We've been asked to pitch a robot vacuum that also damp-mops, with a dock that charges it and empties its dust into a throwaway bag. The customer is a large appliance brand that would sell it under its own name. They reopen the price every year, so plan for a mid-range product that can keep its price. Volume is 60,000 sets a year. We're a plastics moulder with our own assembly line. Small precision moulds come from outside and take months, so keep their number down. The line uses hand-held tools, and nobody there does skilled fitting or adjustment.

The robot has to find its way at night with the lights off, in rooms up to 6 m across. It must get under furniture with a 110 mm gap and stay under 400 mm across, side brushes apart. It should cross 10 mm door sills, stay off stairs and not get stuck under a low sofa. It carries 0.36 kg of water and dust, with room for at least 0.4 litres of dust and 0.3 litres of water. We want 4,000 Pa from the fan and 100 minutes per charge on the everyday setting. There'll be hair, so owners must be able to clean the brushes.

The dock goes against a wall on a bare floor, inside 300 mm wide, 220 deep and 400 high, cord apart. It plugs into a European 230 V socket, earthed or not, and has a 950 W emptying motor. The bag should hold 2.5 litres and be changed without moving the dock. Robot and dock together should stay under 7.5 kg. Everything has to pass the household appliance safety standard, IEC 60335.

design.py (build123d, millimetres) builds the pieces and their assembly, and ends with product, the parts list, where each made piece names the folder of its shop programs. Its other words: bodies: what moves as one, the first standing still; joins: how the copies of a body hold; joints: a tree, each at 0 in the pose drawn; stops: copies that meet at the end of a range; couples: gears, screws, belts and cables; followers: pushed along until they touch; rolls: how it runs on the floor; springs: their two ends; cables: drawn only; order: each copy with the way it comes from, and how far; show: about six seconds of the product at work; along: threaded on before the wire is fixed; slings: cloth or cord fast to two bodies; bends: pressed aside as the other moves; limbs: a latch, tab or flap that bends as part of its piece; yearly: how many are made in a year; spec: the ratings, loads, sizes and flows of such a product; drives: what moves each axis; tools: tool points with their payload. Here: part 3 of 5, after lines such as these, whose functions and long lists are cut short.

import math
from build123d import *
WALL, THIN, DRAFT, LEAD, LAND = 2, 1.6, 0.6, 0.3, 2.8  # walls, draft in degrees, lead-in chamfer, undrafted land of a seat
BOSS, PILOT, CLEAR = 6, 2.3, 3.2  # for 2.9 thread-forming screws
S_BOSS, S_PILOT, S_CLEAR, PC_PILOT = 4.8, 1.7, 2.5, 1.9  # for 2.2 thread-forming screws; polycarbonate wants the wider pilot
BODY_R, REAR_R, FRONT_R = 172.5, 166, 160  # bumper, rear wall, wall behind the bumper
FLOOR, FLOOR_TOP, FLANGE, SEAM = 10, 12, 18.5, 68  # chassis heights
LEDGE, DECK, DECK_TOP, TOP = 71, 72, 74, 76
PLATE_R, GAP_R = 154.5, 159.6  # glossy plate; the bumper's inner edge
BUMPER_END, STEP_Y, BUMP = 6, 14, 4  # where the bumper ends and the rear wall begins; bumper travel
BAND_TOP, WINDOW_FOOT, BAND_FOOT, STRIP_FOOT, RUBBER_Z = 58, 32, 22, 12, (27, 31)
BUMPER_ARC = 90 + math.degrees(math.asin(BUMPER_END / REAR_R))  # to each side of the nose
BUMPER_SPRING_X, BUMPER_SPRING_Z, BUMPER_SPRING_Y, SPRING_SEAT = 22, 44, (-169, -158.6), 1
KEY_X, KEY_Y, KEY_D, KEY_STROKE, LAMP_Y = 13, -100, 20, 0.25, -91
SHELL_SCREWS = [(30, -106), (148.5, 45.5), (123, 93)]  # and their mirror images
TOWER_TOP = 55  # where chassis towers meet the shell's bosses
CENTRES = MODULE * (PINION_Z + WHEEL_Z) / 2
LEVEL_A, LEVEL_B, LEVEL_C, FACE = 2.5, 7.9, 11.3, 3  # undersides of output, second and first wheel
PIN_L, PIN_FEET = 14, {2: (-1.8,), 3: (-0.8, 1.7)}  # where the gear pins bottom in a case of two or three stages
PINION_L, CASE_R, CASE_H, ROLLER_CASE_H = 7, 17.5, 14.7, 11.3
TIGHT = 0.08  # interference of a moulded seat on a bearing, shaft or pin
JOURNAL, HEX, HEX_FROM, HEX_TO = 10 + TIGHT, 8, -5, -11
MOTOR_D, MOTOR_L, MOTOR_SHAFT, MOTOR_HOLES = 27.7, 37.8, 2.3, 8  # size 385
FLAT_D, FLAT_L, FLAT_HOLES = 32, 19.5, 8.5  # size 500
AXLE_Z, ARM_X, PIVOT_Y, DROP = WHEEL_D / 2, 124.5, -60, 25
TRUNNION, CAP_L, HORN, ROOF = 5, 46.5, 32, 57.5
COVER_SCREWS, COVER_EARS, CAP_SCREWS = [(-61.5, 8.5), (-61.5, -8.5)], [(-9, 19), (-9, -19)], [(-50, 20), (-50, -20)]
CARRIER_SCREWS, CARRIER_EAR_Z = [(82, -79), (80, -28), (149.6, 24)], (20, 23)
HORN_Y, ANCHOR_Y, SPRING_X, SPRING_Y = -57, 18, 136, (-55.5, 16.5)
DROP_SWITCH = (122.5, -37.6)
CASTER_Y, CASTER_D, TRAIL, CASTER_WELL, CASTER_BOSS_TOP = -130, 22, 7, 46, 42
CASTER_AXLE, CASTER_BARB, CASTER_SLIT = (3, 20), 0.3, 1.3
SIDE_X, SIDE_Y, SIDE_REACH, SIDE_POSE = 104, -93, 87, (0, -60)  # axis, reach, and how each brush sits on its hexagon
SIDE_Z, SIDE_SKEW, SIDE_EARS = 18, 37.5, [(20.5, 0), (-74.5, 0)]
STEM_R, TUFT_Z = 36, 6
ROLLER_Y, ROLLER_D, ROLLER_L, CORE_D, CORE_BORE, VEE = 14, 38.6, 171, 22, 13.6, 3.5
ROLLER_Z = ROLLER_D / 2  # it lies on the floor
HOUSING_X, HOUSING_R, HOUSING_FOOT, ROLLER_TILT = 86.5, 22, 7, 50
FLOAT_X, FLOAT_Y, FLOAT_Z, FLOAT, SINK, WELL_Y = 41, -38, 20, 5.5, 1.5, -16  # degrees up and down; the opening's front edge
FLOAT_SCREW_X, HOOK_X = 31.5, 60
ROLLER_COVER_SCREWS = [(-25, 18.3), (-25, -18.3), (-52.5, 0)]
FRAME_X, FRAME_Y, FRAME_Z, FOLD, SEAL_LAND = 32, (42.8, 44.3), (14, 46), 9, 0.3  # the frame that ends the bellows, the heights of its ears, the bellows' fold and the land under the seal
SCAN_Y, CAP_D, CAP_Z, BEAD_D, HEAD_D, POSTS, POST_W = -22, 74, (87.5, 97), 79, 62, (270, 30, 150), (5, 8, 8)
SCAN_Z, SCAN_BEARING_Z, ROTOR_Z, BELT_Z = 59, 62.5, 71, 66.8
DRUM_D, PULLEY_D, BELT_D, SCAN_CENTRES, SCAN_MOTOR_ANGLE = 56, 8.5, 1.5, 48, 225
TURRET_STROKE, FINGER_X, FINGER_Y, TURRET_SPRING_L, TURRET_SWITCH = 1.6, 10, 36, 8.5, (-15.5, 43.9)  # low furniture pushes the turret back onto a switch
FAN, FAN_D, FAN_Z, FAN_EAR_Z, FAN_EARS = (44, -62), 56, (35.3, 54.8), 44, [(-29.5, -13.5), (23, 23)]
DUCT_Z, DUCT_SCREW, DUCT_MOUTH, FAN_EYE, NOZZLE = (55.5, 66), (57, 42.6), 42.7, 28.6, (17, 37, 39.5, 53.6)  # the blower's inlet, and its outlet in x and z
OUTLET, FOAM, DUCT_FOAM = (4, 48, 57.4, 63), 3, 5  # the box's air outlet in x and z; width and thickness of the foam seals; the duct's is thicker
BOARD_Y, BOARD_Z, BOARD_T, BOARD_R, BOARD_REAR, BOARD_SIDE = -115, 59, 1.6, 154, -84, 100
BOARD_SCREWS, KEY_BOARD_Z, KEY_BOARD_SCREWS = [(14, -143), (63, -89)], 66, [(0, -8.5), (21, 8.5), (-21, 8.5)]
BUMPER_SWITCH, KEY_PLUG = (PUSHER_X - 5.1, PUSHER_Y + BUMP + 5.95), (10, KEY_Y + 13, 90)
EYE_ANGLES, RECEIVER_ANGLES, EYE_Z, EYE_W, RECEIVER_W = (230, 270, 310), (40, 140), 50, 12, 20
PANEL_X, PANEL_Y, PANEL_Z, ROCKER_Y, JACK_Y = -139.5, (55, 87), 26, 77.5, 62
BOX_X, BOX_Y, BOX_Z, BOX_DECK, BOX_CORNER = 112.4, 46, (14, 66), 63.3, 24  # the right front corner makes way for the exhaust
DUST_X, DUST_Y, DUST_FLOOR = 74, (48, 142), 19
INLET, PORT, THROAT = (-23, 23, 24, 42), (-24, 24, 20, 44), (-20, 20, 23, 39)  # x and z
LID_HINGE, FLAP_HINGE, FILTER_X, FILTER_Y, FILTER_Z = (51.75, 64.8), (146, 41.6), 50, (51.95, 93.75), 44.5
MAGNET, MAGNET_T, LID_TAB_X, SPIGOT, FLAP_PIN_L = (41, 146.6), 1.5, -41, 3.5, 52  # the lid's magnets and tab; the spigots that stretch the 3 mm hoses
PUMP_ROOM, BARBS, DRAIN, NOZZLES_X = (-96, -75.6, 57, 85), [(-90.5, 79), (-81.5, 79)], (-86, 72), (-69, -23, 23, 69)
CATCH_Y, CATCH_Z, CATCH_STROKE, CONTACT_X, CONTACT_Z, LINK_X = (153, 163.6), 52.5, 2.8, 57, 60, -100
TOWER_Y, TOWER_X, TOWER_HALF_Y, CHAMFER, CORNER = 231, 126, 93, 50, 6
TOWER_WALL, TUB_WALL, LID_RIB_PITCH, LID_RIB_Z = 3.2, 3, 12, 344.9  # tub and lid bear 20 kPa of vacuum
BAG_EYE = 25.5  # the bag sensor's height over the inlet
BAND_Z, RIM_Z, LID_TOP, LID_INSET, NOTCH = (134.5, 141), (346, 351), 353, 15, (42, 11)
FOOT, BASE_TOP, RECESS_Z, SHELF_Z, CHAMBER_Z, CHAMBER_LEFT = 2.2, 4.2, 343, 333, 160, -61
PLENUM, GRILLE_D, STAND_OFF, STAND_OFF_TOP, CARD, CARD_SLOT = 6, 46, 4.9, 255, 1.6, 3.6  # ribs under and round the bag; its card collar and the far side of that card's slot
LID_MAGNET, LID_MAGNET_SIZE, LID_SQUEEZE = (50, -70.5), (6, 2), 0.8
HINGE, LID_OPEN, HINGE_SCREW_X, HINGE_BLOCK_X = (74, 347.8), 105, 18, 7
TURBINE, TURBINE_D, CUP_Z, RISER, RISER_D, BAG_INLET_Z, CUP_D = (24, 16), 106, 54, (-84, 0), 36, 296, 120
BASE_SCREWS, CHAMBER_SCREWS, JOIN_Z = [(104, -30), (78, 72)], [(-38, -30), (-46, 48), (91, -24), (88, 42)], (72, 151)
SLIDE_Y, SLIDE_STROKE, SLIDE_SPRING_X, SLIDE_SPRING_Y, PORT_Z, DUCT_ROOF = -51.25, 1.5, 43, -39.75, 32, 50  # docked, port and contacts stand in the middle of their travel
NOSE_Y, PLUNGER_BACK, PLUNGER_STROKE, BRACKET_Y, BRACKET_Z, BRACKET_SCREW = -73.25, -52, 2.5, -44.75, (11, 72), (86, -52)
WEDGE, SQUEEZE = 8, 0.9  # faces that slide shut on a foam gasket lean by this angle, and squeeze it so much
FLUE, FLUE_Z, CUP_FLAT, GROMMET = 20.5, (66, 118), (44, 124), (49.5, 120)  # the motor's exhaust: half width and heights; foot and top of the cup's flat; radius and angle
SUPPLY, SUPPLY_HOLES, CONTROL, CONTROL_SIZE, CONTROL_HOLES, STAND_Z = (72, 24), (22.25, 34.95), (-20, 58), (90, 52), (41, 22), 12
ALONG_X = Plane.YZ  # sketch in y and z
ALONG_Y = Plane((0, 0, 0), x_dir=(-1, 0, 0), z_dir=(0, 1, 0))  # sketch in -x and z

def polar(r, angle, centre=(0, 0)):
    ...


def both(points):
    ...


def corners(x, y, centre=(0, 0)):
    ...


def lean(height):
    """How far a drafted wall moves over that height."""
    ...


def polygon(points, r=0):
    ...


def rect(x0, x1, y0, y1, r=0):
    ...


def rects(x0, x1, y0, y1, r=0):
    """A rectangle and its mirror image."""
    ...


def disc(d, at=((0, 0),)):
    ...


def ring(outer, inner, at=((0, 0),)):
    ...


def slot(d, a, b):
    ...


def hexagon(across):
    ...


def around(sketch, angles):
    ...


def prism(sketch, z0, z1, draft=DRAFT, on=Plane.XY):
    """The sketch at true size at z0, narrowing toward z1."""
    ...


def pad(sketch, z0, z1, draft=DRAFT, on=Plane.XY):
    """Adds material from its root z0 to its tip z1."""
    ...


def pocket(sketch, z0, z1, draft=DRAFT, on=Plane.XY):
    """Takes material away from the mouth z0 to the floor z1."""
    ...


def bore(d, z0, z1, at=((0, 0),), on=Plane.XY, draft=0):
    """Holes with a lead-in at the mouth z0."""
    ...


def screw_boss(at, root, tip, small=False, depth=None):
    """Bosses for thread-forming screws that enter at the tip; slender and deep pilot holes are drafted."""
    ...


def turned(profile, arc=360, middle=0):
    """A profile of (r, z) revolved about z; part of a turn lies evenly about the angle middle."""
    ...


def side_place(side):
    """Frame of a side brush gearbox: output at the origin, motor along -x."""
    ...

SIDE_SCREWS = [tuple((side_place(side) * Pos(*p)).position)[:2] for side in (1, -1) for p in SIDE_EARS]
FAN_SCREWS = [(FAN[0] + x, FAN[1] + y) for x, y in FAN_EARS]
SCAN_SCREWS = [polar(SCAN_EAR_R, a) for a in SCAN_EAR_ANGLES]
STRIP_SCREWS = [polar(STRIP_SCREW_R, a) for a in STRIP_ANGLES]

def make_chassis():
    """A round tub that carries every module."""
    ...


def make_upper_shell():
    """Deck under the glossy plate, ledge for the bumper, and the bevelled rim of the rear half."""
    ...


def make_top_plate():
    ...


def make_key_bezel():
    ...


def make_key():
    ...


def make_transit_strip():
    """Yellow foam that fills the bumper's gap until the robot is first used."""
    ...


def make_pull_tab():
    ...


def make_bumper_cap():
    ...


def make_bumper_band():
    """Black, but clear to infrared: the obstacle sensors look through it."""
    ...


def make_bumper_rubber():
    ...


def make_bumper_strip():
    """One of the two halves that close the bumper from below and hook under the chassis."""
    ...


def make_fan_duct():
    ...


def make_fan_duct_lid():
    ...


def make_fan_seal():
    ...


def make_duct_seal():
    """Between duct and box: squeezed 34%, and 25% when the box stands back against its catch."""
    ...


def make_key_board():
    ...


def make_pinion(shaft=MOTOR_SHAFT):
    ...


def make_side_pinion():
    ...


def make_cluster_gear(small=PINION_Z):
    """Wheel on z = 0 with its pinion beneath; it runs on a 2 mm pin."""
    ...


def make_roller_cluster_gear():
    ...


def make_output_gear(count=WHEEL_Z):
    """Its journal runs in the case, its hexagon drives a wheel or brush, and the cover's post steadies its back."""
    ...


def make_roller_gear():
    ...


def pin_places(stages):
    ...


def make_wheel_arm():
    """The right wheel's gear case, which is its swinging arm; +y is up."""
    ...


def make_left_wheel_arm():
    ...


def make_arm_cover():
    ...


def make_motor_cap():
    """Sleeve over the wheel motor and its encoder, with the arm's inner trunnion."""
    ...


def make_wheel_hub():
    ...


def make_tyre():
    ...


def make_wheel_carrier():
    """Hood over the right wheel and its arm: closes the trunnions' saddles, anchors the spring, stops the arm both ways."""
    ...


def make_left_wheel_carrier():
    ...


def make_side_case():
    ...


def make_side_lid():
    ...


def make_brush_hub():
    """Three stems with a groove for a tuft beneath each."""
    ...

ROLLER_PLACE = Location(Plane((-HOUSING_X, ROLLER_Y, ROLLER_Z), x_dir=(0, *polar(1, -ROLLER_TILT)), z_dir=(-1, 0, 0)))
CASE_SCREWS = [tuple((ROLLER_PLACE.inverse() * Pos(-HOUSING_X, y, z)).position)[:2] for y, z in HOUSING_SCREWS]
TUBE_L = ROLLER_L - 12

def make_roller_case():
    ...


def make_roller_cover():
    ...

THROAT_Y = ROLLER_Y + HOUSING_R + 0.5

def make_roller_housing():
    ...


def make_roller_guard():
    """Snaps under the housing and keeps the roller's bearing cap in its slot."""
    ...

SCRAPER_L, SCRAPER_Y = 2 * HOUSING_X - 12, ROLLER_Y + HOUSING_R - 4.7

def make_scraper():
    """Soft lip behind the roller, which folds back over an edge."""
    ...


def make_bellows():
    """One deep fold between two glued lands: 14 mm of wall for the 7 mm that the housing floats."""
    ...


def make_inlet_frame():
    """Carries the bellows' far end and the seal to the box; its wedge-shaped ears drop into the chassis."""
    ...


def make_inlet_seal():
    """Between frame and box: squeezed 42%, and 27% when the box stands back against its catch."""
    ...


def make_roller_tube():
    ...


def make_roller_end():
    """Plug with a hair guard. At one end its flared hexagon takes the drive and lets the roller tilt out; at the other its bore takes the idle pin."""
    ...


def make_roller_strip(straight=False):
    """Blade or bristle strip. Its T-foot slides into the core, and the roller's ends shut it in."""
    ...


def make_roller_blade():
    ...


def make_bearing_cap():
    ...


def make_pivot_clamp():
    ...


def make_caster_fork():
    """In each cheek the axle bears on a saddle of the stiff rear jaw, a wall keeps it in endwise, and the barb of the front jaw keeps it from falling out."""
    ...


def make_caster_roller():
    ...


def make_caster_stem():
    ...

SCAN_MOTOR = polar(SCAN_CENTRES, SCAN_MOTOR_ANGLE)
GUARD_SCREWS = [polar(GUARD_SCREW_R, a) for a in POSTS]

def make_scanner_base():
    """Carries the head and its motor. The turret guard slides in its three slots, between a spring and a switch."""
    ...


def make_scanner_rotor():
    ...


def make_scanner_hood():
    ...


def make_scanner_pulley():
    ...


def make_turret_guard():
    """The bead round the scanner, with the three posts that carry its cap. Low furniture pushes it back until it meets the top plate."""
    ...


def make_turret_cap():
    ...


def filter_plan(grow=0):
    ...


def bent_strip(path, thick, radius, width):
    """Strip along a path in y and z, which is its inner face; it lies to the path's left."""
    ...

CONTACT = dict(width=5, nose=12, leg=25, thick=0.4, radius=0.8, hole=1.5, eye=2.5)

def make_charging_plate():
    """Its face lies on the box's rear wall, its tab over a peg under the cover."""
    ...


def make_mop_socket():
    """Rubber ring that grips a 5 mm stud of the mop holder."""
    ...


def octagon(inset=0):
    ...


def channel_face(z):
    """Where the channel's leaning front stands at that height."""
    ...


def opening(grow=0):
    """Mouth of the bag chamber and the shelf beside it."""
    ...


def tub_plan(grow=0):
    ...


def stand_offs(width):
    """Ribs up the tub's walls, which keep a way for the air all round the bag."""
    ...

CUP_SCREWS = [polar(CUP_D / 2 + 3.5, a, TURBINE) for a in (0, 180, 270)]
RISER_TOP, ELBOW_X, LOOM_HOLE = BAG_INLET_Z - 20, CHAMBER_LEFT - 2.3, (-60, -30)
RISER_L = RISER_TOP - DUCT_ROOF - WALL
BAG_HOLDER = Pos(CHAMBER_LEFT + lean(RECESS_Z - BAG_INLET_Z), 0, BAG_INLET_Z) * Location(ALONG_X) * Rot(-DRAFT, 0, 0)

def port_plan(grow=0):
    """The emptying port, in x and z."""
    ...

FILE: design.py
def make_tower_lid():
    (w, d), front, (hinge_y, _) = NOTCH, LID_INSET - TOWER_HALF_Y, HINGE

    def plan(inset):
        return octagon(LID_INSET + inset) - polygon([(-w / 2 - 6 - inset, front - 8), (w / 2 + 6 + inset, front - 8), (w / 2 + inset, front + d + inset), (-w / 2 - inset, front + d + inset)], 3 + inset)

    with BuildPart() as lid:
        pad(plan(0), RIM_Z[0], LID_TOP)
        chamfer(lid.edges().group_by(Axis.Z)[-1], 0.9)
        pocket(plan(1.8), RIM_Z[0], LID_TOP - WALL)
        ribs = Sketch() + [rect(k * LID_RIB_PITCH - 0.7, k * LID_RIB_PITCH + 0.7, -80, 80) for k in range(-7, 8)]
        pad(opening(3.4) - opening(1.6) + (ribs & opening(2.5)), LID_TOP - WALL, RECESS_Z + FOAM + 0.3)  # ribs and the ring round them
        pad(ribs & opening(-0.2), LID_TOP - WALL, LID_RIB_Z)
        pad(opening(3) - opening(2), RECESS_Z + FOAM + 0.3, RECESS_Z + FOAM - LID_SQUEEZE, 0)  # a narrow bead sinks into the seal
        pad(Sketch() + [rects(k * LID_RIB_PITCH - 0.7, k * LID_RIB_PITCH + 0.7, 63.5, -front - 1) for k in range(2, 6)], LID_TOP - WALL, RIM_Z[0])  # stiffen the heel
        pad(disc(LID_MAGNET_SIZE[0] + 2.6, both([LID_MAGNET])), LID_TOP - WALL, RECESS_Z)  # seats for the magnets, which also stop the lid
        pocket(disc(LID_MAGNET_SIZE[0] + 0.1, both([LID_MAGNET])), RECESS_Z, RECESS_Z + 0.1 + LID_MAGNET_SIZE[1], 0)
        pocket(disc(LID_MAGNET_SIZE[0] - 1.2, both([LID_MAGNET])), RECESS_Z, LID_TOP - WALL)
        pocket(rect(-15, 15, hinge_y, hinge_y + 5), RIM_Z[0], LID_TOP - WALL)
        screw_boss(both([(HINGE_SCREW_X, hinge_y - 3)]), LID_TOP - WALL, RECESS_Z + 2.4, small=True)
    return lid.part


def make_lid_seal():
    with BuildPart() as seal:
        pad(opening(4.6) - opening(0.4), 0, FOAM, 0)
    return seal.part


def make_hinge_leaf():
    """About the hinge pin, which lies along x; its knuckles bear on the lid."""
    top, x, knuckle = RECESS_Z + 2.4 - HINGE[1], HINGE_BLOCK_X + 0.2, LID_TOP - WALL - HINGE[1] - 0.02
    with BuildPart() as leaf:
        pad(rect(-HINGE_SCREW_X - 4, HINGE_SCREW_X + 4, -7, 0, 1) - rect(-x, x, -4.6, 1), top, top - 1.8, 0)
        pad(rects(x, 14, -knuckle, 0), 0, top, 0)
        for side in (1, -1):
            pad(disc(2 * knuckle), side * x, side * 14, 0, ALONG_X)
            bore(3.15, side * 14, side * x, on=ALONG_X)
        pocket(disc(S_CLEAR, both([(HINGE_SCREW_X, -3)])), top, top - 1.8, 0)
    return leaf.part


def make_hinge_block():
    foot, x = RECESS_Z - 5 - HINGE[1], HINGE_BLOCK_X
    with BuildPart() as block:
        pad(disc(6), -x, x, 0, ALONG_X)
        pad(rect(-4, 4, -2.4, 0), 0, foot)
        screw_boss(both([(4, -1.5)]), 0, foot, small=True, depth=5.5)
        bore(3 - TIGHT, x, -x, on=ALONG_X)
    return block.part


HOLDER_TABS = (-22, 0, 22)


def make_bag_holder():
    """Takes the bag's card collar from above, and holds it against the inlet's seal; z is into the chamber, y is up."""
    with BuildPart() as holder:
        pad(rect(-39, 39, -36, 32, 2), 0, 1.5)
        pad(rects(35.4, 37.4, -35, 30) + rect(-36, 36, -35, -33), 1.5, CARD_SLOT)
        for y in HOLDER_TABS:  # tabs, with a lead-in from above
            tab = polygon([(y - 6, CARD_SLOT), (y + 4, CARD_SLOT), (y + 6, CARD_SLOT + 0.8), (y + 6, CARD_SLOT + 1.4), (y - 6, CARD_SLOT + 1.4)])
            add((prism(tab, -40, 40, 0, ALONG_X) & prism(rects(31, 37.3, -40, 40), 0, 9, 0)).solids())
            pad(rects(35.5, 37.3, y - 6, y + 6), 1.5, CARD_SLOT + 1, 0)
            pocket(rects(30.7, 35.5, y - 6.3, y + 6.3), 0, CARD_SLOT)
        pocket(disc(44.2) + disc(4, [(0, BAG_EYE)]), 0, 1.5, 0)
    return holder.part


def make_bag_seal():
    """Conical lip round the inlet: the collar slides down over it and bends it back 0.6, and the inlet's pressure helps it."""
    tip = CARD_SLOT - CARD + 0.6
    with BuildPart() as seal:
        add(turned([(19.8, 0), (22, 0), (22, 1.1), (17, tip), (16.8, tip - 0.8), (19.8, 0.9)]))
    return seal.part


def make_inlet_elbow():
    """Joins the riser to the bag chamber's wall; z runs away from that wall, y is up."""
    foot, depth = RISER_TOP - 4 - BAG_INLET_Z, ELBOW_X - RISER[0]
    with BuildPart() as elbow:
        pad(rect(-22.5, 22.5, foot, 22, 4), 0, depth + 22)
        pocket(rect(-20.5, 20.5, foot + 3.6, 20, 2), 0, depth + 20)
        pocket(disc(RISER_D + 0.1, [(0, depth)]), foot - 1, foot + 5, 0, ALONG_Y)
    return elbow.part


def make_riser():
    with BuildPart() as riser:
        pad(ring(RISER_D, RISER_D - 2 * WALL), 0, RISER_L, 0)
    return riser.part


def make_motor_filter():
    with BuildPart() as foam:
        pad(tub_plan(-1.6) - stand_offs(3), 0, FOAM, 0)
    return foam.part


def flat_x(z):
    """How far the cup's leaning flat stands from the motor's axis at that height."""
    return CUP_FLAT[0] + (z - CUP_Z) * math.tan(math.radians(WEDGE))


def beyond_flat(inset):
    """All that lies outside a plane so far inside the cup's flat, up to the step under the motor's shroud."""
    top = CUP_FLAT[1] + inset
    return prism(polygon([(inset - flat_x(CUP_Z), CUP_Z), (-CUP_D, CUP_Z), (-CUP_D, top), (inset - flat_x(top), top)]), -CUP_D, CUP_D, 0, ALONG_Y)


def flue_plan(grow=0):
    """The exhaust's section, in y and z."""
    return rect(-FLUE - grow, FLUE + grow, FLUE_Z[0] - grow, FLUE_Z[1] + grow, 1 + grow)


def make_turbine_cup():
    """Hangs under the bag chamber and clamps the vacuum motor between its rubbers. Its only outlet is the window to the exhaust duct."""
    top, screws = JOIN_Z[1], [(x - TURBINE[0], y - TURBINE[1]) for x, y in CUP_SCREWS]
    with BuildPart() as cup:
        pad(disc(CUP_D), top, CUP_Z)
        pad(Sketch() + [slot(8, (0, 0), p) for p in screws], top, top - WALL, 0)
        add(prism(disc(CUP_D - 2 * WALL), top, CUP_Z + WALL) - beyond_flat(WALL), mode=Mode.SUBTRACT)
        add(beyond_flat(0), mode=Mode.SUBTRACT)
        pad(ring(44, 40), CUP_Z + WALL, CUP_Z + 12)
        pocket(disc(CLEAR, screws), top, top - WALL, 0)
        pocket(disc(9, [polar(*GROMMET)]), CUP_Z + WALL, CUP_Z, 0)
        pocket(flue_plan(), CUP_D / 2, CUP_FLAT[0] - WALL, on=ALONG_X)
    return cup.part


def make_flue():
    """Leads the motor's air from the cup to the vents in the right wall, past the electrics."""
    wall, gap = TOWER_X + 0.5 - TOWER_WALL - TURBINE[0], FOAM - SQUEEZE

    def between(near, far):
        return prism(polygon([(-near(CUP_Z), CUP_Z), (-far(CUP_Z), CUP_Z), (-far(BAND_Z[0]), BAND_Z[0]), (-near(BAND_Z[0]), BAND_Z[0])]), -CUP_D, CUP_D, 0, ALONG_Y)

    with BuildPart() as flue:
        add(prism(flue_plan(WALL + 0.3), CUP_FLAT[0], wall, on=ALONG_X) & between(lambda z: flat_x(z) + gap, lambda z: wall - lean(z - FOOT)))
        add(prism(flue_plan(4), CUP_FLAT[0], wall, on=ALONG_X) & between(lambda z: flat_x(z) + gap, lambda z: flat_x(z) + gap + WALL))  # flange for the gasket
        pocket(flue_plan(0.3), CUP_FLAT[0], wall, on=ALONG_X)
    return flue.part


def make_flue_gasket():
    with BuildPart() as gasket:
        pad(Pos(0, -sum(FLUE_Z) / 2) * (flue_plan(4) - flue_plan(0.5)), 0, FOAM, 0)
    return gasket.part


TURBINE_Z = (CUP_Z + 8, CHAMBER_Z - 4)


def make_turbine_seal():
    r, top = TURBINE_D / 2, TURBINE_Z[1]
    with BuildPart() as seal:
        add(turned([(24, top), (r - 1.2, top), (r - 1.2, top - 12), (r + 5.2, top - 12), (r + 5.2, top + 2), (41, top + 2), (40, CHAMBER_Z + 0.6), (24, CHAMBER_Z + 0.6)]))
    return seal.part


def make_turbine_mount():
    with BuildPart() as mount:
        pad(disc(41), CUP_Z + WALL, CUP_Z + 16, 0)
        pocket(disc(29), CUP_Z + 16, TURBINE_Z[0], 0)
        pocket(disc(18), CUP_Z + 16, CUP_Z + WALL, 0)
    return mount.part


def make_sound_pad():
    with BuildPart() as foam:
        pad(ring(2 * (CUP_FLAT[0] - WALL), 43.5), 0, 6, 0)
    return foam.part


def spring_stem(at, root, shoulder, tip):
    """Stems along y that carry a spring, run in the dock bracket, and stop against it with their shoulder."""
    pad(disc(4.3, at), root, shoulder, on=ALONG_Y)
    pad(disc(3, at), shoulder, tip - LEAD, 0, ALONG_Y)
    pad(disc(3, at), tip - LEAD, tip, 45, ALONG_Y)


def make_dock_slide():
    """Carries the port, and gives way to the robot with 1 N; its rear spigot slides in the bracket."""
    back = SLIDE_Y + WALL
    with BuildPart() as slide:
        pad(rect(-49, 49, 11, 53, 3), SLIDE_Y, back, 0, ALONG_Y)
        pad(port_plan(2), SLIDE_Y, SLIDE_Y - 5, on=ALONG_Y)
        pad(port_plan(THIN), back, BRACKET_Y + WALL + 0.3, on=ALONG_Y)
        pocket(port_plan(), BRACKET_Y + WALL + 0.3, SLIDE_Y - 5, on=ALONG_Y)
        spring_stem(both([(SLIDE_SPRING_X, PORT_Z)]), back, SLIDE_SPRING_Y - SLIDE_STROKE, SLIDE_SPRING_Y + WALL + SLIDE_STROKE + 1)
    return slide.part


def make_contact_plunger():
    """Carries one contact, about that contact's centre line; its lugs stop it behind the shell's wall."""
    with BuildPart() as plunger:
        spring_stem([(0, 0)], PLUNGER_BACK - 1, BRACKET_Y - PLUNGER_STROKE, BRACKET_Y + 7)
        for side in (1, -1):
            pad(rect(NOSE_Y, PLUNGER_BACK, -6, 6, 0.9), 0, side * 3.5, on=ALONG_X)
            pad(rect(PLUNGER_BACK - 1.8, PLUNGER_BACK, -4, 4), 0, side * 5.5, on=ALONG_X)
            pocket(rect(NOSE_Y + WALL, PLUNGER_BACK - 1.8, -4.4, 4.4, 1), side * 3.5, side * 0.8, 0, ALONG_X)
    return plunger.part


def make_dock_bracket():
    """Holds the springs of port and contacts, so that all go into the shell as one unit. Its leaning collar meets the base's channel."""
    (x, y), (z0, z1), back = BRACKET_SCREW, BRACKET_Z, BRACKET_Y + WALL
    cups, face = both([(SLIDE_SPRING_X, PORT_Z)]), [(channel_face(z) - FOAM + SQUEEZE, z) for z in (z0, z1)]
    taper, gusset = lean(BRACKET_Y - y), polygon([(BRACKET_Y, z1), (y - 4, z1), (y - 4, z1 - WALL), (BRACKET_Y, 58)])
    with BuildPart() as bracket:
        pad(polygon([(-66, z0), (66, z0), (x + 7, 56), (x + 7, z1 + 1), (49, z1 + 1), (49, 53), (-49, 53), (-49, z1 + 1), (-x - 7, z1 + 1), (-x - 7, 56)]), BRACKET_Y, back, 0, ALONG_Y)
        pad(rects(x - 6, x + 6, z1 - WALL - taper, z1 + taper), BRACKET_Y, y - 4, on=ALONG_Y)  # ears, and a gusset on each side of them
        add((prism(rects(x - 6, x - 4.4, 57, z1 - 1) + rects(x + 4.4, x + 6, 57, z1 - 1), BRACKET_Y, y - 4, on=ALONG_Y) & prism(gusset, -100, 100, 0, ALONG_X)).solids())
        pad(port_plan(3.6), BRACKET_Y, BRACKET_Y - 2.5, 0, ALONG_Y)
        add(prism(port_plan(4.9), back, back + 6, on=ALONG_Y) & prism(polygon([*face, (BRACKET_Y, z1), (BRACKET_Y, z0)]), -40, 40, 0, ALONG_X))
        pad(disc(9, cups), back, SLIDE_SPRING_Y + WALL, on=ALONG_Y)
        pocket(port_plan(THIN + 0.3), BRACKET_Y - 2.5, back + 6, on=ALONG_Y)
        pocket(disc(5.8, cups), BRACKET_Y, SLIDE_SPRING_Y, on=ALONG_Y)
        bore(3.4, SLIDE_SPRING_Y, SLIDE_SPRING_Y + WALL, cups, ALONG_Y)
        bore(3.4, BRACKET_Y, back, both([(CONTACT_X, CONTACT_Z)]), ALONG_Y)
        pocket(disc(7, both([(CONTACT_X, 38)])), BRACKET_Y, back, 0, ALONG_Y)  # for the contacts' leads
        pocket(rects(x - CLEAR / 2, x + CLEAR / 2, y - 5, y) + disc(CLEAR, both([BRACKET_SCREW])), z1 + 0.2, z1 - WALL - 0.2, 0)
    return bracket.part


def make_port():
    """Rubber funnel whose thin lip follows the robot's round back; suction draws it tight."""
    root = SLIDE_Y - 9.5
    with BuildPart() as port:
        pad(rect(-32.5, 32.5, 14, 50, 8), SLIDE_Y, SLIDE_Y - 6.5, on=ALONG_Y)
        pad(port_plan(1.5), SLIDE_Y - 6.5, root, 0, ALONG_Y)
        pad(port_plan(1.5), root, -70, -35, ALONG_Y)
        pocket(port_plan(2), SLIDE_Y, SLIDE_Y - 5, 0, ALONG_Y)
        pocket(port_plan(0.5), root, SLIDE_Y - 5, 0, ALONG_Y)
        add(prism(port_plan(0.5), root, -70, -35, ALONG_Y), mode=Mode.SUBTRACT)
        add(prism(disc(2 * REAR_R - 0.4, [(0, -TOWER_Y)]), BOX_Z[1], 0), mode=Mode.SUBTRACT)
    return port.part


def make_port_gasket():
    with BuildPart() as gasket:
        pad(Pos(0, -PORT_Z) * (port_plan(5) - port_plan(1.9)), 0, FOAM, 0)
    return gasket.part


def make_dock_contact():
    c = CONTACT
    with BuildPart() as contact:
        add(bent_strip([(c["leg"], -c["nose"] / 2), (0, -c["nose"] / 2), (0, c["nose"] / 2), (c["leg"], c["nose"] / 2)], c["thick"], c["radius"], c["width"]))
        pocket(disc(c["hole"], [(0, c["leg"] - c["eye"])]), -c["nose"], c["nose"], 0)  # solder eyes
    return contact.part


def make_control_board():
    w, h = CONTROL_SIZE
    with BuildPart() as board:
        pad(rect(-w / 2, w / 2, -h / 2, h / 2) - disc(CLEAR, corners(*CONTROL_HOLES)), 0, BOARD_T, 0)
    return board.part


# ---- Coil springs, as fitted: wire, outside, working coils, free and fitted length
SPRINGS = {"wheel": (0.8, 7, 36, 46, SPRING_Y[1] - SPRING_Y[0]), "bumper": (0.4, 5, 7, 12.6, BUMPER_SPRING_Y[1] - BUMPER_SPRING_Y[0]),
           "catch": (0.35, 4.5, 5, 10, CATCH_Z - PORT[3] - WALL), "slide": (0.3, 5, 6, 13, SLIDE_SPRING_Y - SLIDE_Y - WALL),
           "contact": (0.3, 5, 6, 12, BRACKET_Y - PLUNGER_BACK), "turret": (0.35, 4.5, 5, 11.5, TURRET_SPRING_L)}


def make_spring(name):
    wire, outer, _, _, fitted = SPRINGS[name]
    with BuildPart() as spring:
        pad(ring(outer, outer - 2 * wire), 0, fitted, 0)
    return spring.part


def make_screw(d, length, head, high):
    """Pan head with a cross recess and a blunt end; the shank points to -z."""
    with BuildPart() as screw:
        add(turned([(0, -length), (d / 2, -length), (d / 2, 0), (head / 2, 0), (head / 2, 0.55 * high), (0.33 * head, high), (0, high)]))
        pocket(around(rect(-0.25 * head, 0.25 * head, -0.06 * head, 0.06 * head), (0, 90)), high, 0.4 * high, 0)
    return screw.part


def make_pin(d, length):
    with BuildPart() as pin:
        pad(disc(d), 0, length, 0)
        chamfer(pin.edges().filter_by(GeomType.CIRCLE), 0.1 * d)
    return pin.part


def make_bearing_ring(d, outer, width, inner):
    race = d + 0.32 * (outer - d)
    with BuildPart() as bearing:
        pad(ring(race, d) if inner else ring(outer, race + 0.1), 0, width, 0)
    return bearing.part


def make_motor(d, length, boss, shaft, holes, thread, encoder=False):
    """The can of a brushed motor; its face is z = 0 and its shaft points to +z."""
    with BuildPart() as motor:
        pad(disc(d), 0, 4 - length, 0)
        chamfer(motor.edges().group_by(Axis.Z)[-1], 0.6)
        pad(disc(d - 1), 4 - length, -length, 0)
        pad(disc(boss), 0, 1.2, 0)
        pad(rects(0.33 * d - 0.2, 0.33 * d + 0.2, -1.3, 1.3), -length, -length - 2.5, 0)  # terminals
        if encoder:
            pad(disc(d - 3), -length - 0.5, -length - 1.7, 0)  # Hall board
            pad(rect(-2, 2, 7, 8.6), -length - 1.7, -length - 5.5, 0)
        pocket(disc(thread, [(0, holes), (0, -holes)]), 0, -3.5, 0)
        pocket(disc(shaft + 0.04), 2, -length - 2, 0)
    return motor.part


def make_motor_rotor(shaft, reach, length, encoder=False):
    with BuildPart() as rotor:
        pad(disc(shaft), -length - 5.5 * encoder, reach, 0)
        chamfer(rotor.edges().group_by(Axis.Z)[-1], 0.2)
        if encoder:
            pad(disc(13), -length - 2.5, -length - 5.5, 0)  # eight-pole magnet
    return rotor.part


def make_blower():
    (z0, z1), (x0, x1) = FAN_Z, (x - FAN[0] for x in NOZZLE[:2])
    with BuildPart() as blower:
        pad(disc(FAN_D) + rect(-FAN_D / 2, -6, 0, FAN_D / 2 + 2), z0, z1, 0)
        pad(Sketch() + [slot(8, (0, 0), p) for p in FAN_EARS], FAN_EAR_Z, FAN_EAR_Z + WALL, 0)
        pad(rect(x0, x1, 0, FAN_D / 2 + 5), *NOZZLE[2:], 0)
        pocket(disc(FAN_D - 3), z0 + 5, z1 - 1.2, 0)
        pocket(rect(x0 + 0.8, x1 - 0.8, 0, FAN_D), z0 + 5, NOZZLE[3] - 0.8, 0)
        pocket(disc(FAN_EYE), z1, z1 - 2, 0)
        pocket(disc(CLEAR, FAN_EARS), z1, z0, 0)
        pocket(disc(3.05), z0 + 5, z0 + 1, 0)
    return blower.part


def make_impeller(d, z0, z1, shaft, foot):
    with BuildPart() as impeller:
        pad(disc(d), z0, z0 + 1.2, 0)
        pad(disc(d / 4), z0, (z0 + z1) / 2, 0)
        pad(around(polygon([(d / 5, 0), (d / 5, 1), (0.42 * d, d / 4 + 1), (0.42 * d, d / 4)]), range(0, 360, 40)), z0, z1, 0)
        pad(disc(shaft), foot, z0, 0)
    return impeller.part


def make_turbine():
    """Through-flow vacuum motor: fan shroud on top, field stack and brush holders, bearing nose below."""
    z0, z1 = TURBINE_Z
    with BuildPart() as turbine:
        pad(disc(TURBINE_D), z1 - 28, z1, 0)
        pad(disc(80) & rect(-34, 34, -50, 50), z0 + 30, z1 - 28, 0)
        pad(disc(56) + rect(-7, 7, -44, 44), z0 + 12, z0 + 30, 0)
        pad(disc(30), z0, z0 + 12, 0)
        pocket(disc(TURBINE_D - 2), z1 - 1, z1 - 24, 0)
        pocket(disc(36), z1, z1 - 2, 0)
        pocket(disc(10, [polar(45.5, 45 * k + 22.5) for k in range(8)]), z1 - 28, z1 - 23, 0)
        pocket(disc(8.05), z1 - 23, z0 + 3, 0)
    return turbine.part


def make_block(x, y, z, r=0):
    """A sealed unit that stands on z = 0."""
    with BuildPart() as block:
        pad(rect(-x / 2, x / 2, -y / 2, y / 2, r), 0, z, 0)
    return block.part


def make_battery():
    """Four 18650 cells, two by two, with their protection board, in shrink sleeve."""
    with BuildPart() as pack:
        pad(slot(19.6, (-9.2, 9.8), (9.2, 9.8)), -67.5, 67.5, 0, ALONG_X)
    return pack.part


def make_battery_contacts():
    """Its three blades press on the pads on the pack's top, which is z = 0."""
    with BuildPart() as block:
        pad(rect(-6.5, 6.5, -4, 4, 1), 0, 7, 0)
        pad(rect(-8.5, 8.5, -5.5, 5.5, 1), 2.4, 3.6, 0)
    return block.part


def make_cliff_sensor():
    with BuildPart() as sensor:
        pad(rect(-7, 7, -3.5, 3.5), 0, 9, 0)
        pad(disc(3.4, both([(3, 0)])), 0, -1.5, 0)
    return sensor.part


def make_eye():
    """Sensor module whose flanges slide down over a notch in the wall; x is outward from the wall's inside."""
    with BuildPart() as eye:
        pad(rect(-3, -0.4, -8, 8) + rect(-1, 2.5, -EYE_W / 2, EYE_W / 2) + rect(2, 2.8, -8, 8), EYE_Z, SEAM, 0)
        pocket(disc(3, both([(2.5, EYE_Z + 4)])), 2.8, 2.2, 0, ALONG_X)
    return eye.part


def make_receiver():
    """Like the eye, and the same upside down. Its lens lies in the steep side of a saw-tooth and looks straight astern."""
    w, half = RECEIVER_W / 2, (SEAM - EYE_Z) / 2
    foot = (2.8 - 4 * math.cos(math.radians(RECEIVER_ANGLES[0])), 1 - w + 4 * math.sin(math.radians(RECEIVER_ANGLES[0])))
    with BuildPart() as receiver:
        pad(rect(-3, -0.5, -w - 2, w + 2) + rect(-1, 2.5, -w, w) + rect(2, 2.8, -w - 2, w + 2), -half, half, 0)
        pocket(polygon([(2.8, 1 - w), (2.8, w), foot]), 1.5 - half, half - 1.5, 0)
    return receiver.part


def make_link(high, pins):
    """Half of the four-way contact between robot and box; it faces +y."""
    with BuildPart() as link:
        pad(rect(-EYE_W / 2, EYE_W / 2, -2, 0) + rect(-4, 4, -6, -2), BAND_TOP, BAND_TOP + high, 0)
        if pins:
            pad(disc(1.5, [(x, BAND_TOP + 4) for x in (-3.75, -1.25, 1.25, 3.75)]), 0, 0.2, 0, ALONG_Y)
    return link.part


def make_microswitch():
    with BuildPart() as case:
        pad(rect(-6.4, 6.4, -1.5, 5, 0.4) - disc(2, both([(3.25, 0)])), 0, 5.8, 0)
        pocket(disc(1.3, [(-5.4, 5.3)]), 1.2, 4.6, 0)
    return case.part


def make_microswitch_lever():
    with BuildPart() as lever:
        pad(Location((-5.4, 5.3), 12.5) * (disc(1.2) + rect(0, 10.8, -0.15, 0.15)), 1.3, 4.5, 0)
    return lever.part

def make_tact_switch():
    with BuildPart() as case:
        pad(rect(-3, 3, -3, 3), 0, 3.5, 0)
        pocket(disc(3.6), 3.5, 2.5, 0)
        pocket(disc(4.6), 2.5, 2 - KEY_STROKE, 0)
    return case.part


def make_tact_plunger():
    with BuildPart() as plunger:
        pad(disc(4.4), 2, 2.5, 0)
        pad(disc(3.5), 2.5, 5, 0)
    return plunger.part


def make_rocker_switch():
    with BuildPart() as case:
        pad(rect(-7.5, 7.5, -5.25, 5.25, 0.8), 0, 1.5, 0)
        pad(rect(-6.78, 6.78, -4.25, 4.25), 0, -10.5, 0)
        pad(rect(-0.25, 0.25, -1.4, 1.4) + rect(4.75, 5.25, -1.4, 1.4), -10.5, -16.5, 0)
        pocket(rect(-5.9, 5.9, -3.6, 3.6), 1.5, -3, 0)
        pocket(disc(1.6), -4, 4, 0, ALONG_Y)
    return case.part


def make_rocker():
    with BuildPart() as rocker:
        pad(polygon([(-5, -1), (5, -1), (4.6, 3.4), (0, 2), (-5, 1.8)]), -3.5, 3.5, 0, ALONG_Y)
        pad(disc(1.5), -3.9, 3.9, 0, ALONG_Y)
    return rocker.part


def make_jack():
    with BuildPart() as jack:
        pad(disc(10), 0, 1.5, 0)
        pad(disc(8), 0, -12, 0)
        pocket(ring(3.8, 1.3), 1.5, -7, 0)
    return jack.part


def make_jack_nut():
    with BuildPart() as nut:
        pad(hexagon(10) - disc(8), 0, -1.8, 0)
    return nut.part


def make_speaker():
    with BuildPart() as speaker:
        add(turned([(0, 1.5), (12, 0.6), (12, 0), (14, 0), (14, 1.2), (11, 3.2), (6.75, 3.2), (6.75, 5), (0, 5)]))
    return speaker.part


def make_round(d, high, hole=0):
    with BuildPart() as part:
        pad(ring(d, hole) if hole else disc(d), 0, high, 0)
    return part.part


def make_foot():
    with BuildPart() as foot:
        pad(disc(8), 0, -FOOT, 16)
    return foot.part


def make_led(d):
    with BuildPart() as led:
        pad(disc(d), 0, d, 0)
        fillet(led.edges().group_by(Axis.Z)[-1], d / 2 - 0.1)
        pad(disc(d + 0.8), 0, -1, 0)
    return led.part


def make_range_finder():
    """Laser and line camera on one bar."""
    with BuildPart() as finder:
        pad(rect(-21, 21, 4, 12) - disc(S_CLEAR, both([(17, 8)])), 78, 79.6, 0)
        pad(rect(-14, 14, 2, 14), 77.5, 88, 0)
        pad(disc(8, both([(11.5, 82.5)])), 12, 25, 0, ALONG_Y)
    return finder.part


def make_index_sensor():
    with BuildPart() as sensor:
        pad(rect(23.2, 31.2, -2.5, 2.5), 0, 3.4, 0)
        pocket(rect(26, 28.6, -3, 3), 3.4, 1, 0)
    return sensor.part


def make_belt():
    small, large = PULLEY_D / 2 + BELT_D / 2, DRUM_D / 2 + BELT_D / 2
    a = math.degrees(math.acos((large - small) / SCAN_CENTRES))
    far = (SCAN_CENTRES, 0)
    with BuildPart() as belt:
        with BuildLine() as run:
            ThreePointArc(polar(large, a), (-large, 0), polar(large, -a))
            Line(polar(large, -a), polar(small, -a, far))
            ThreePointArc(polar(small, -a, far), (SCAN_CENTRES + small, 0), polar(small, a, far))
            Line(polar(small, a, far), polar(large, a))
        with BuildSketch(Plane(run.wire() @ 0, z_dir=run.wire() % 0)):
            Circle(BELT_D / 2)
        sweep(path=run.wire())
    return belt.part


def make_tuft():
    """A bundle of nylon bristles, fanned toward the floor."""
    plan = polygon([(14, -2.25), (STEM_R + 1, -2.25), (65, -3.4), (SIDE_REACH, -6), (SIDE_REACH, 6), (65, 3.4), (STEM_R + 1, 2.25), (14, 2.25)])
    side = polygon([(-14, TUFT_Z), (-STEM_R - 1, TUFT_Z), (-SIDE_REACH, 1.7), (-SIDE_REACH, 0.2), (-STEM_R - 1, TUFT_Z - 1.5), (-14, TUFT_Z - 1.5)])
    with BuildPart() as tuft:
        pad(side, -8, 8, 0, ALONG_Y)
        add(prism(plan, 0, 10, 0), mode=Mode.INTERSECT)
        pocket(Sketch() + [polygon([(56, y / 3), (SIDE_REACH + 1, y - 0.35), (SIDE_REACH + 1, y + 0.35)]) for y in (-3.6, -1.2, 1.2, 3.6)], 10, 0, 0)
    return tuft.part


def make_hepa_filter():
    y0, y1 = FILTER_Y
    with BuildPart() as hepa:
        pad(filter_plan(), 0, 10)
        pocket(Sketch() + [rect(x, x + 2.6, y0 + 1.5, y1 - 1.5) for x in range(2 - FILTER_X, FILTER_X - 4, 8)], 10, 0.6, 0)  # pleats
        pocket(Sketch() + [rect(x, x + 2.6, y0 + 1.5, y1 - 1.5) for x in range(6 - FILTER_X, FILTER_X - 4, 8)], 0, 9.4, 0)
        pad(rect(20, 32, y1 - 0.5, y1 - 0.1), 0, -13, 0)  # ribbon to pull it by
    return hepa.part


def make_mesh_filter():
    y0, y1 = FILTER_Y
    with BuildPart() as mesh:
        pad(filter_plan(0.2), 0, 1.5)
        pocket(Sketch() + [rect(x - 14.5, x + 14.5, y0 + 3, y1 - 3) for x in (-32, 0, 32)], 0, 1.2, 0)
        pocket(rect(19.8, 32.2, y1 - 0.6, y1 + 1), 0, 1.5, 0)
        pad(rect(-8, 8, y1 - 2.5, y1 - 1), 0, -11, 0)  # tab to pull it by
    return mesh.part


def make_pump():
    with BuildPart() as pump:
        pad(rect(-8, 8, -6, 6, 2), 0, 16, 0)
        pad(disc(12), 16, 34, 0)
        pad(ring(SPIGOT, 1.6, both([(4.5, 11)])), 6, 10, 0, ALONG_Y)
    return pump.part


def make_hose():
    """Silicone hose from a nozzle of the pump down onto a spigot at the origin."""
    with BuildPart() as hose:
        with BuildLine(ALONG_X) as run:
            FilletPolyline((0, 1), (0, 11), (-9, 11), radius=5)
        with BuildSketch(Plane.XY.offset(1)):
            add(ring(4.6, 3))
        sweep(path=run.wire())
    return hose.part


def make_flap_spring():
    """Torsion spring: one leg lies along the port's roof, the other on the flap."""
    with BuildPart() as spring:
        pad(ring(2.8, 2.2), -2, 2, 0, ALONG_X)
        pad(rect(0, 7, 1.1, 1.4) + polygon([(6.7, 1.1), (9, 2.2), (9, 2.5), (6.7, 1.4)]), 1.7, 2, 0, ALONG_X)
        pad(polygon([(-0.6, -0.95), (-0.3, -1.1), (-0.3, -10), (-0.6, -10)]), -2, -1.7, 0, ALONG_X)
    return spring.part


def make_bag():
    """Nonwoven bag, blown full, with its card collar."""
    foot, top, collar = CHAMBER_Z + TUB_WALL + PLENUM + FOAM, LID_RIB_Z - 0.2, Plane(BAG_HOLDER)
    with BuildPart() as bag:
        pad(opening(-3.2) & rect(CHAMBER_LEFT + 6.2, 150, -100, 100), top, foot)
        pad(rect(-35, 35, -32.9, 38, 3), CARD_SLOT - CARD, CARD_SLOT, 0, collar)
        pad(disc(RISER_D), CARD_SLOT, 7, 0, collar)
        pocket(opening(-3.7) & rect(CHAMBER_LEFT + 6.7, 150, -100, 100), top - 0.5, foot + 0.5)
        pocket(disc(RISER_D - 4), 0, 8, 0, collar)
    return bag.part


def make_power_supply():
    with BuildPart() as supply:
        pad(rect(-25.4, 25.4, -38.1, 38.1) - disc(CLEAR, corners(*SUPPLY_HOLES)), 0, BOARD_T, 0)
        pad(rect(-12, 12, -12, 10), BOARD_T, 22, 0)  # transformer
        pad(disc(15, [(8, 22)]) + disc(9, both([(9, -21)])), BOARD_T, 25, 0)  # capacitors
        pad(rect(-14, -3, 31, 37) + rect(-6, 6, -37, -31), BOARD_T, 11, 0)  # plugs
    return supply.part


def make_cord_bush():
    with BuildPart() as bush:
        pad(disc(14) & rect(-8, 8, -6.2, 6.2), 0, 6, 0)
        pad(disc(11.16) & rect(-8, 8, -5, 5), 0, -9, 0)
        pocket(disc(6.2), 6, -9, 0)
    return bush.part


def make_grommet():
    with BuildPart() as grommet:
        add(turned([(2.3, -1), (5.3, -1), (5.3, 0), (4.55, 0), (4.55, WALL), (5.3, WALL), (5.3, WALL + 1), (2.3, WALL + 1)]))
    return grommet.part


def make_mains_plug():
    """CEE 7/17, lying on the floor with its pins along +y."""
    with BuildPart() as plug:
        pad(disc(36, [(0, 18)]), 0, -16, 0, ALONG_Y)
        pad(disc(24, [(0, 18)]), -16, -44, 14, ALONG_Y)
        pad(disc(4.8, both([(9.5, 18)])), 0, 19, 0, ALONG_Y)
    return plug.part


# ---- Places
FLIP, TO_Y, TO_X = Rot(180, 0, 0), Rot(-90, 0, 0), Rot(0, 90, 0)  # turn z to -z, +y, +x
SIDES = (1, -1)
ARMS = [Location(Plane((side * ARM_X, 0, AXLE_Z), x_dir=(0, 1, 0), z_dir=(side, 0, 0))) for side in SIDES]
SIDE_DRIVES = [side_place(side) for side in SIDES]
GEARBOXES = ARMS + SIDE_DRIVES
MOTOR_AT, ROLLER_MOTOR = Pos(-3 * CENTRES, 0, 0), ROLLER_PLACE * Pos(-2 * CENTRES, 0, 0)
SIDE_MOTORS = [place * MOTOR_AT * Pos(0, 0, CASE_H + WALL) * FLIP for place in SIDE_DRIVES]
BRUSHES = [place * Pos(0, 0, -SIDE_Z) * Rot(0, 0, pose) for place, pose in zip(SIDE_DRIVES, SIDE_POSE)]
ROLLER, CASTER, SCANNER, TOWER = Pos(0, ROLLER_Y, ROLLER_Z), Pos(0, CASTER_Y, 0), Pos(0, SCAN_Y, 0), Pos(0, TOWER_Y, 0)
ROLLER_CAP = ROLLER * Pos(HOUSING_X - 1.9, 0, 0) * TO_X
SCANNER_MOTOR = SCANNER * Pos(*SCAN_MOTOR, SCAN_Z) * Rot(0, 0, SCAN_MOTOR_ANGLE)
KEYS = [Pos(side * KEY_X, KEY_Y, 0) for side in SIDES]
ROCKER, JACK = (Location(Plane((PANEL_X + 0.1, y, PANEL_Z), x_dir=(0, -1, 0), z_dir=(-1, 0, 0))) for y in (ROCKER_Y, JACK_Y))
FLAP, LID_PIN = Pos(0, *FLAP_HINGE), TOWER * Pos(0, *HINGE)
INLET_FLAP = Pos(0, DUST_Y[0] + lean(BOX_Z[1] - FILTER_Z) + 0.02, FILTER_Z - 0.3) * Rot(DRAFT, 0, 0) * Location(ALONG_Y)
PUMP = Pos((BARBS[0][0] + BARBS[1][0]) / 2, PUMP_ROOM[2] + 6.5, DUST_FLOOR)


def switch_pair(x, y, z):
    """Two microswitches that lie on z, levers toward -y and tips outboard."""
    return [Pos(x, y, z + 5.8) * FLIP, Pos(-x, y, z) * Rot(0, 0, 180)]


SWITCHES = switch_pair(*DROP_SWITCH, ROOF + WALL) + switch_pair(*BUMPER_SWITCH, BOARD_Z + BOARD_T) + switch_pair(TURRET_SWITCH[0], SCAN_Y + TURRET_SWITCH[1], SCAN_Z + WALL)[:1]
TURRET_SPRING = SCANNER * Pos(FINGER_X, FINGER_Y, SCAN_Z + WALL + 2.25) * TO_Y


def from_above(points, z, frame=Location()):
    return [frame * Pos(x, y, z) for x, y in points]


def from_below(points, z, frame=Location()):
    return [frame * Pos(x, y, z) * FLIP for x, y in points]


if __name__ == "__main__":
    screw, small_screw = make_screw(2.9, 9.5, 5.5, 2.4), make_screw(2.2, 6.5, 4.2, 1.8)
    m25, m2, washer = make_screw(2.5, 5, 5, 2.1), make_screw(2, 5, 4, 1.6), make_round(8, 0.8, 2.7)
    pinion, side_pinion, cluster, output, gear_pin = make_pinion(), make_side_pinion(), make_cluster_gear(), make_output_gear(), make_pin(2, PIN_L)
    race_in, race_out = make_bearing_ring(10, 19, 5, True), make_bearing_ring(10, 19, 5, False)
    wheel_motor, wheel_rotor = make_motor(MOTOR_D, MOTOR_L, 10, MOTOR_SHAFT, MOTOR_HOLES, 2.5, True), make_motor_rotor(MOTOR_SHAFT, 12, MOTOR_L, True)
    side_motor, side_rotor = make_motor(FLAT_D, FLAT_L, 6, 2, FLAT_HOLES, 2), make_motor_rotor(2, 10, FLAT_L)
    arm_cover, motor_cap, hub, tyre, side_case, side_lid = make_arm_cover(), make_motor_cap(), make_wheel_hub(), make_tyre(), make_side_case(), make_side_lid()
    brush_hub, tuft, roller_end, blade, bristles, clamp = make_brush_hub(), make_tuft(), make_roller_end(), make_roller_blade(), make_roller_strip(True), make_pivot_clamp()
    microswitch, lever, tact, plunger, key, strip = make_microswitch(), make_microswitch_lever(), make_tact_switch(), make_tact_plunger(), make_key(), make_bumper_strip()
    cliff, eye, receiver, plate, contact, beacon, foot = make_cliff_sensor(), make_eye(), make_receiver(), make_charging_plate(), make_dock_contact(), make_led(5), make_foot()
    magnet, tower_magnet, contact_plunger, contact_spring = make_round(4, MAGNET_T), make_round(*LID_MAGNET_SIZE), make_contact_plunger(), make_spring("contact")
    wheel_spring, bumper_spring, slide_spring, hose, mop_socket = make_spring("wheel"), make_spring("bumper"), make_spring("slide"), make_hose(), make_mop_socket()
    assembly = Compound(children=[
        Location() * make_chassis(),  # Chassis-1
        Location() * make_upper_shell(),  # Upper shell-1
        *[p * screw for p in from_below(both(SHELL_SCREWS), TOWER_TOP - WALL)],  # Shell screw
        Pos(0, 0, DECK_TOP) * make_top_plate(),  # Top plate-1
        Pos(0, 0, LEDGE) * make_transit_strip(),  # Transit strip-1
        Pos(PLATE_R + 3, BUMPER_END - 2, TOP) * make_pull_tab(),  # Pull tab-1
        Pos(0, KEY_Y, DECK_TOP) * make_key_bezel(),  # Key bezel-1
        *[p * Pos(0, 0, DECK_TOP) * key for p in KEYS],  # Key
        Pos(0, KEY_Y, KEY_BOARD_Z) * make_key_board(),  # Key board-1
        *[p * Pos(0, 0, KEY_BOARD_Z + BOARD_T) * tact for p in KEYS],  # Key switch
        *[p * Pos(0, 0, KEY_BOARD_Z + BOARD_T) * plunger for p in KEYS],  # Key switch plunger
        *[p * small_screw for p in from_below(KEY_BOARD_SCREWS, KEY_BOARD_Z, Pos(0, KEY_Y))],  # Key board screw
        Location() * make_bumper_cap(),  # Bumper cap-1
        Location() * make_bumper_band(),  # Bumper band-1
        Location() * make_bumper_rubber(),  # Bumper rubber-1
        *[Rot(0, 0, 270 + side * BUMPER_ARC / 2) * strip for side in SIDES],  # Bumper strip
        *[p * small_screw for p in from_below(STRIP_SCREWS, BAND_FOOT - 1.8)],  # Strip screw
        *[Pos(side * BUMPER_SPRING_X, BUMPER_SPRING_Y[0], BUMPER_SPRING_Z) * TO_Y * bumper_spring for side in SIDES],  # Bumper spring
        *[p * microswitch for p in SWITCHES],  # Microswitch
        *[p * lever for p in SWITCHES],  # Microswitch lever
        # Wheel modules
        ARMS[0] * make_wheel_arm(),  # Right wheel arm-1
        ARMS[1] * make_left_wheel_arm(),  # Left wheel arm-1
        Location() * make_wheel_carrier(),  # Right wheel carrier-1
        Location() * make_left_wheel_carrier(),  # Left wheel carrier-1
        *[p * screw for p in from_above(both(CARRIER_SCREWS), CARRIER_EAR_Z[1])],  # Carrier screw
        *[Pos(side * SPRING_X, SPRING_Y[0], AXLE_Z + HORN) * TO_Y * wheel_spring for side in SIDES],  # Wheel spring
        *[p * arm_cover for p in ARMS],  # Arm cover
        *[q * small_screw for p in ARMS for q in from_above(COVER_SCREWS, CASE_H - 0.2, p) + from_above(COVER_EARS, CASE_H + WALL, p)],  # Arm cover screw
        *[p * motor_cap for p in ARMS],  # Motor cap
        *[q * small_screw for p in ARMS for q in from_above(CAP_SCREWS, WALL, p)],  # Motor cap screw
        *[p * MOTOR_AT * wheel_motor for p in ARMS],  # Wheel motor
        *[p * MOTOR_AT * wheel_rotor for p in ARMS],  # Wheel motor rotor
        *[p * Pos(0, side * MOTOR_HOLES, WALL) * m25 for p in (*(a * MOTOR_AT for a in ARMS), ROLLER_MOTOR) for side in SIDES],  # Motor screw
        *[p * pinion for p in (*(a * MOTOR_AT * Pos(0, 0, CASE_H - 0.2 - PINION_L) for a in ARMS), ROLLER_MOTOR * Pos(0, 0, ROLLER_CASE_H - PINION_L))],  # Pinion
        *[p * Pos(*at, level) * cluster for p in GEARBOXES for at, level in zip(pin_places(3), (LEVEL_B, LEVEL_C))],  # Cluster gear
        *[p * Pos(*at, foot) * gear_pin for p in GEARBOXES for at, foot in zip(pin_places(3), PIN_FEET[3])],  # Gear pin
        *[p * output for p in GEARBOXES],  # Output gear
        *[p * Pos(0, 0, -3) * race_in for p in (*ARMS, ROLLER_PLACE)],  # Output bearing inner
        *[p * Pos(0, 0, -3) * race_out for p in (*ARMS, ROLLER_PLACE)],  # Output bearing outer
        *[p * hub for p in ARMS],  # Wheel hub
        *[p * tyre for p in ARMS],  # Tyre
        *[p * Pos(0, 0, HEX_TO - WALL) * FLIP * screw for p in ARMS],  # Wheel screw
        CASTER * make_caster_fork(),  # Caster fork-1
        CASTER * Pos(0, TRAIL, CASTER_D / 2) * TO_X * make_caster_roller(),  # Caster roller-1
        CASTER * Pos(-CASTER_AXLE[1] / 2, TRAIL, CASTER_D / 2) * TO_X * make_pin(*CASTER_AXLE),  # Caster axle-1
        CASTER * Pos(0, 0, CASTER_BOSS_TOP + 0.3) * make_caster_stem(),  # Caster stem-1
        # Side brushes
        *[p * side_case for p in SIDE_DRIVES],  # Side gear case
        *[p * side_lid for p in SIDE_DRIVES],  # Side gear lid
        *[p * small_screw for p in from_above(SIDE_SCREWS, SIDE_Z + WALL)],  # Side drive screw
        *[p * side_motor for p in SIDE_MOTORS],  # Side motor
        *[p * side_rotor for p in SIDE_MOTORS],  # Side motor rotor
        *[p * Pos(0, side * FLAT_HOLES, WALL) * m2 for p in (*SIDE_MOTORS, SCANNER_MOTOR) for side in SIDES],  # Flat motor screw
        *[p * Pos(0, 0, WALL + 0.2) * side_pinion for p in SIDE_MOTORS],  # Side pinion
        *[p * brush_hub for p in BRUSHES],  # Brush hub
        *[p * Rot(0, 0, 120 * k) * tuft for p in BRUSHES for k in range(3)],  # Tuft
        *[p * Pos(0, 0, SIDE_Z + HEX_TO - 1.8) * FLIP * screw for p in BRUSHES],  # Brush screw
        # Roller module
        Location() * make_roller_housing(),  # Roller housing-1
        Location() * make_roller_guard(),  # Roller guard-1
        Pos(0, SCRAPER_Y, HOUSING_FOOT - WALL) * make_scraper(),  # Scraper lip-1
        Pos(0, (THROAT_Y + FRAME_Y[0]) / 2) * Location(ALONG_Y) * make_bellows(),  # Bellows-1
        Location() * make_inlet_frame(),  # Inlet frame-1
        Pos(0, FRAME_Y[1] + SEAL_LAND) * Location(ALONG_Y) * make_inlet_seal(),  # Inlet seal-1
        ROLLER_PLACE * make_roller_case(),  # Roller gear case-1
        ROLLER_PLACE * make_roller_cover(),  # Roller gear cover-1
        *[p * small_screw for p in from_above(CASE_SCREWS, WALL, ROLLER_PLACE)],  # Roller case screw
        *[p * small_screw for p in from_above(ROLLER_COVER_SCREWS, ROLLER_CASE_H + WALL, ROLLER_PLACE)],  # Roller cover screw
        ROLLER_MOTOR * make_motor(MOTOR_D, MOTOR_L, 10, MOTOR_SHAFT, MOTOR_HOLES, 2.5),  # Roller motor-1
        ROLLER_MOTOR * make_motor_rotor(MOTOR_SHAFT, 12, MOTOR_L),  # Roller motor rotor-1
        ROLLER_PLACE * Pos(-CENTRES, 0, LEVEL_B) * make_roller_cluster_gear(),  # Roller cluster gear-1
        ROLLER_PLACE * Pos(-CENTRES, 0, PIN_FEET[2][0]) * make_pin(2, PIN_L),  # Roller gear pin-1
        ROLLER_PLACE * make_roller_gear(),  # Roller gear-1
        ROLLER * make_roller_tube(),  # Roller tube-1
        *[ROLLER_PLACE * p * roller_end for p in (Pos(0, 0, TUBE_L / 2 - HOUSING_X), Pos(0, 0, -TUBE_L / 2 - HOUSING_X) * FLIP)],  # Roller end
        *[ROLLER * Rot(120 * k, 0, 0) * blade for k in range(3)],  # Roller blade
        *[ROLLER * Rot(120 * k + 60, 0, 0) * bristles for k in range(3)],  # Bristle strip
        ROLLER * Pos(TUBE_L / 2 - 8, 0, 0) * TO_X * make_pin(3, 16),  # Roller pin-1
        ROLLER_CAP * make_bearing_cap(),  # Bearing cap-1
        ROLLER_CAP * make_bearing_ring(3, 7, 3, True),  # Idle bearing inner-1
        ROLLER_CAP * make_bearing_ring(3, 7, 3, False),  # Idle bearing outer-1
        *[Pos(side * FLOAT_SCREW_X, FLOAT_Y, FLOAT_Z + 2.2) * Rot(0, 0, 90 - 90 * side) * clamp for side in SIDES],  # Pivot clamp
        *[p * screw for p in from_above(both([(FLOAT_SCREW_X, FLOAT_Y)]), FLOAT_Z + 2.2 + WALL)],  # Pivot screw
        # Scanner
        SCANNER * make_scanner_base(),  # Scanner base-1
        *[p * screw for p in from_below(SCAN_SCREWS, SCAN_Z, SCANNER)],  # Scanner screw
        SCANNER * Pos(0, 0, SCAN_BEARING_Z) * make_bearing_ring(25, 37, 7, True),  # Scanner bearing inner-1
        SCANNER * Pos(0, 0, SCAN_BEARING_Z) * make_bearing_ring(25, 37, 7, False),  # Scanner bearing outer-1
        SCANNER * make_scanner_rotor(),  # Scanner rotor-1
        SCANNER * make_scanner_hood(),  # Scanner hood-1
        SCANNER * make_range_finder(),  # Range finder-1
        *[p * small_screw for p in from_above(both([(17, 8)]), 79.6, SCANNER)],  # Range finder screw
        SCANNER * Pos(0, 0, SCAN_Z + WALL) * make_round(20, 8, 6),  # Sending coil-1
        SCANNER * Pos(0, 0, ROTOR_Z - 1.2) * make_round(20, 1.2, 6),  # Receiving coil-1
        SCANNER * Pos(0, 0, SCAN_Z + WALL) * Rot(0, 0, 90) * make_index_sensor(),  # Index sensor-1
        SCANNER_MOTOR * make_motor(24.4, 12.3, 6, 2, FLAT_HOLES, 2),  # Scanner motor-1
        SCANNER_MOTOR * make_motor_rotor(2, 8, 12.3),  # Scanner motor rotor-1
        SCANNER * Pos(*SCAN_MOTOR, BELT_Z) * make_scanner_pulley(),  # Scanner pulley-1
        SCANNER * Pos(0, 0, BELT_Z) * Rot(0, 0, SCAN_MOTOR_ANGLE) * make_belt(),  # Scanner belt-1
        SCANNER * make_turret_guard(),  # Turret guard-1
        SCANNER * make_turret_cap(),  # Turret cap-1
        *[p * washer for p in from_below(GUARD_SCREWS, SCAN_Z - 0.2, SCANNER)],  # Turret washer
        *[p * small_screw for p in from_below(GUARD_SCREWS, SCAN_Z - 1, SCANNER)],  # Turret screw
        TURRET_SPRING * make_spring("turret"),  # Turret spring-1
        # Air, power and sensors
        Pos(*FAN) * make_blower(),  # Blower-1
        Pos(*FAN) * make_impeller(48, FAN_Z[0] + 5.4, FAN_Z[1] - 2, 3, FAN_Z[0] + 1.1),  # Blower impeller-1
        *[p * screw for p in from_above(FAN_SCREWS, FAN_EAR_Z + WALL)],  # Blower screw
        Pos(*FAN, DUCT_Z[0] - 1) * make_fan_seal(),  # Blower seal-1
        Location() * make_fan_duct(),  # Fan duct-1
        Location() * make_fan_duct_lid(),  # Fan duct lid-1
        Pos(0, DUCT_MOUTH) * Location(ALONG_Y) * make_duct_seal(),  # Duct seal-1
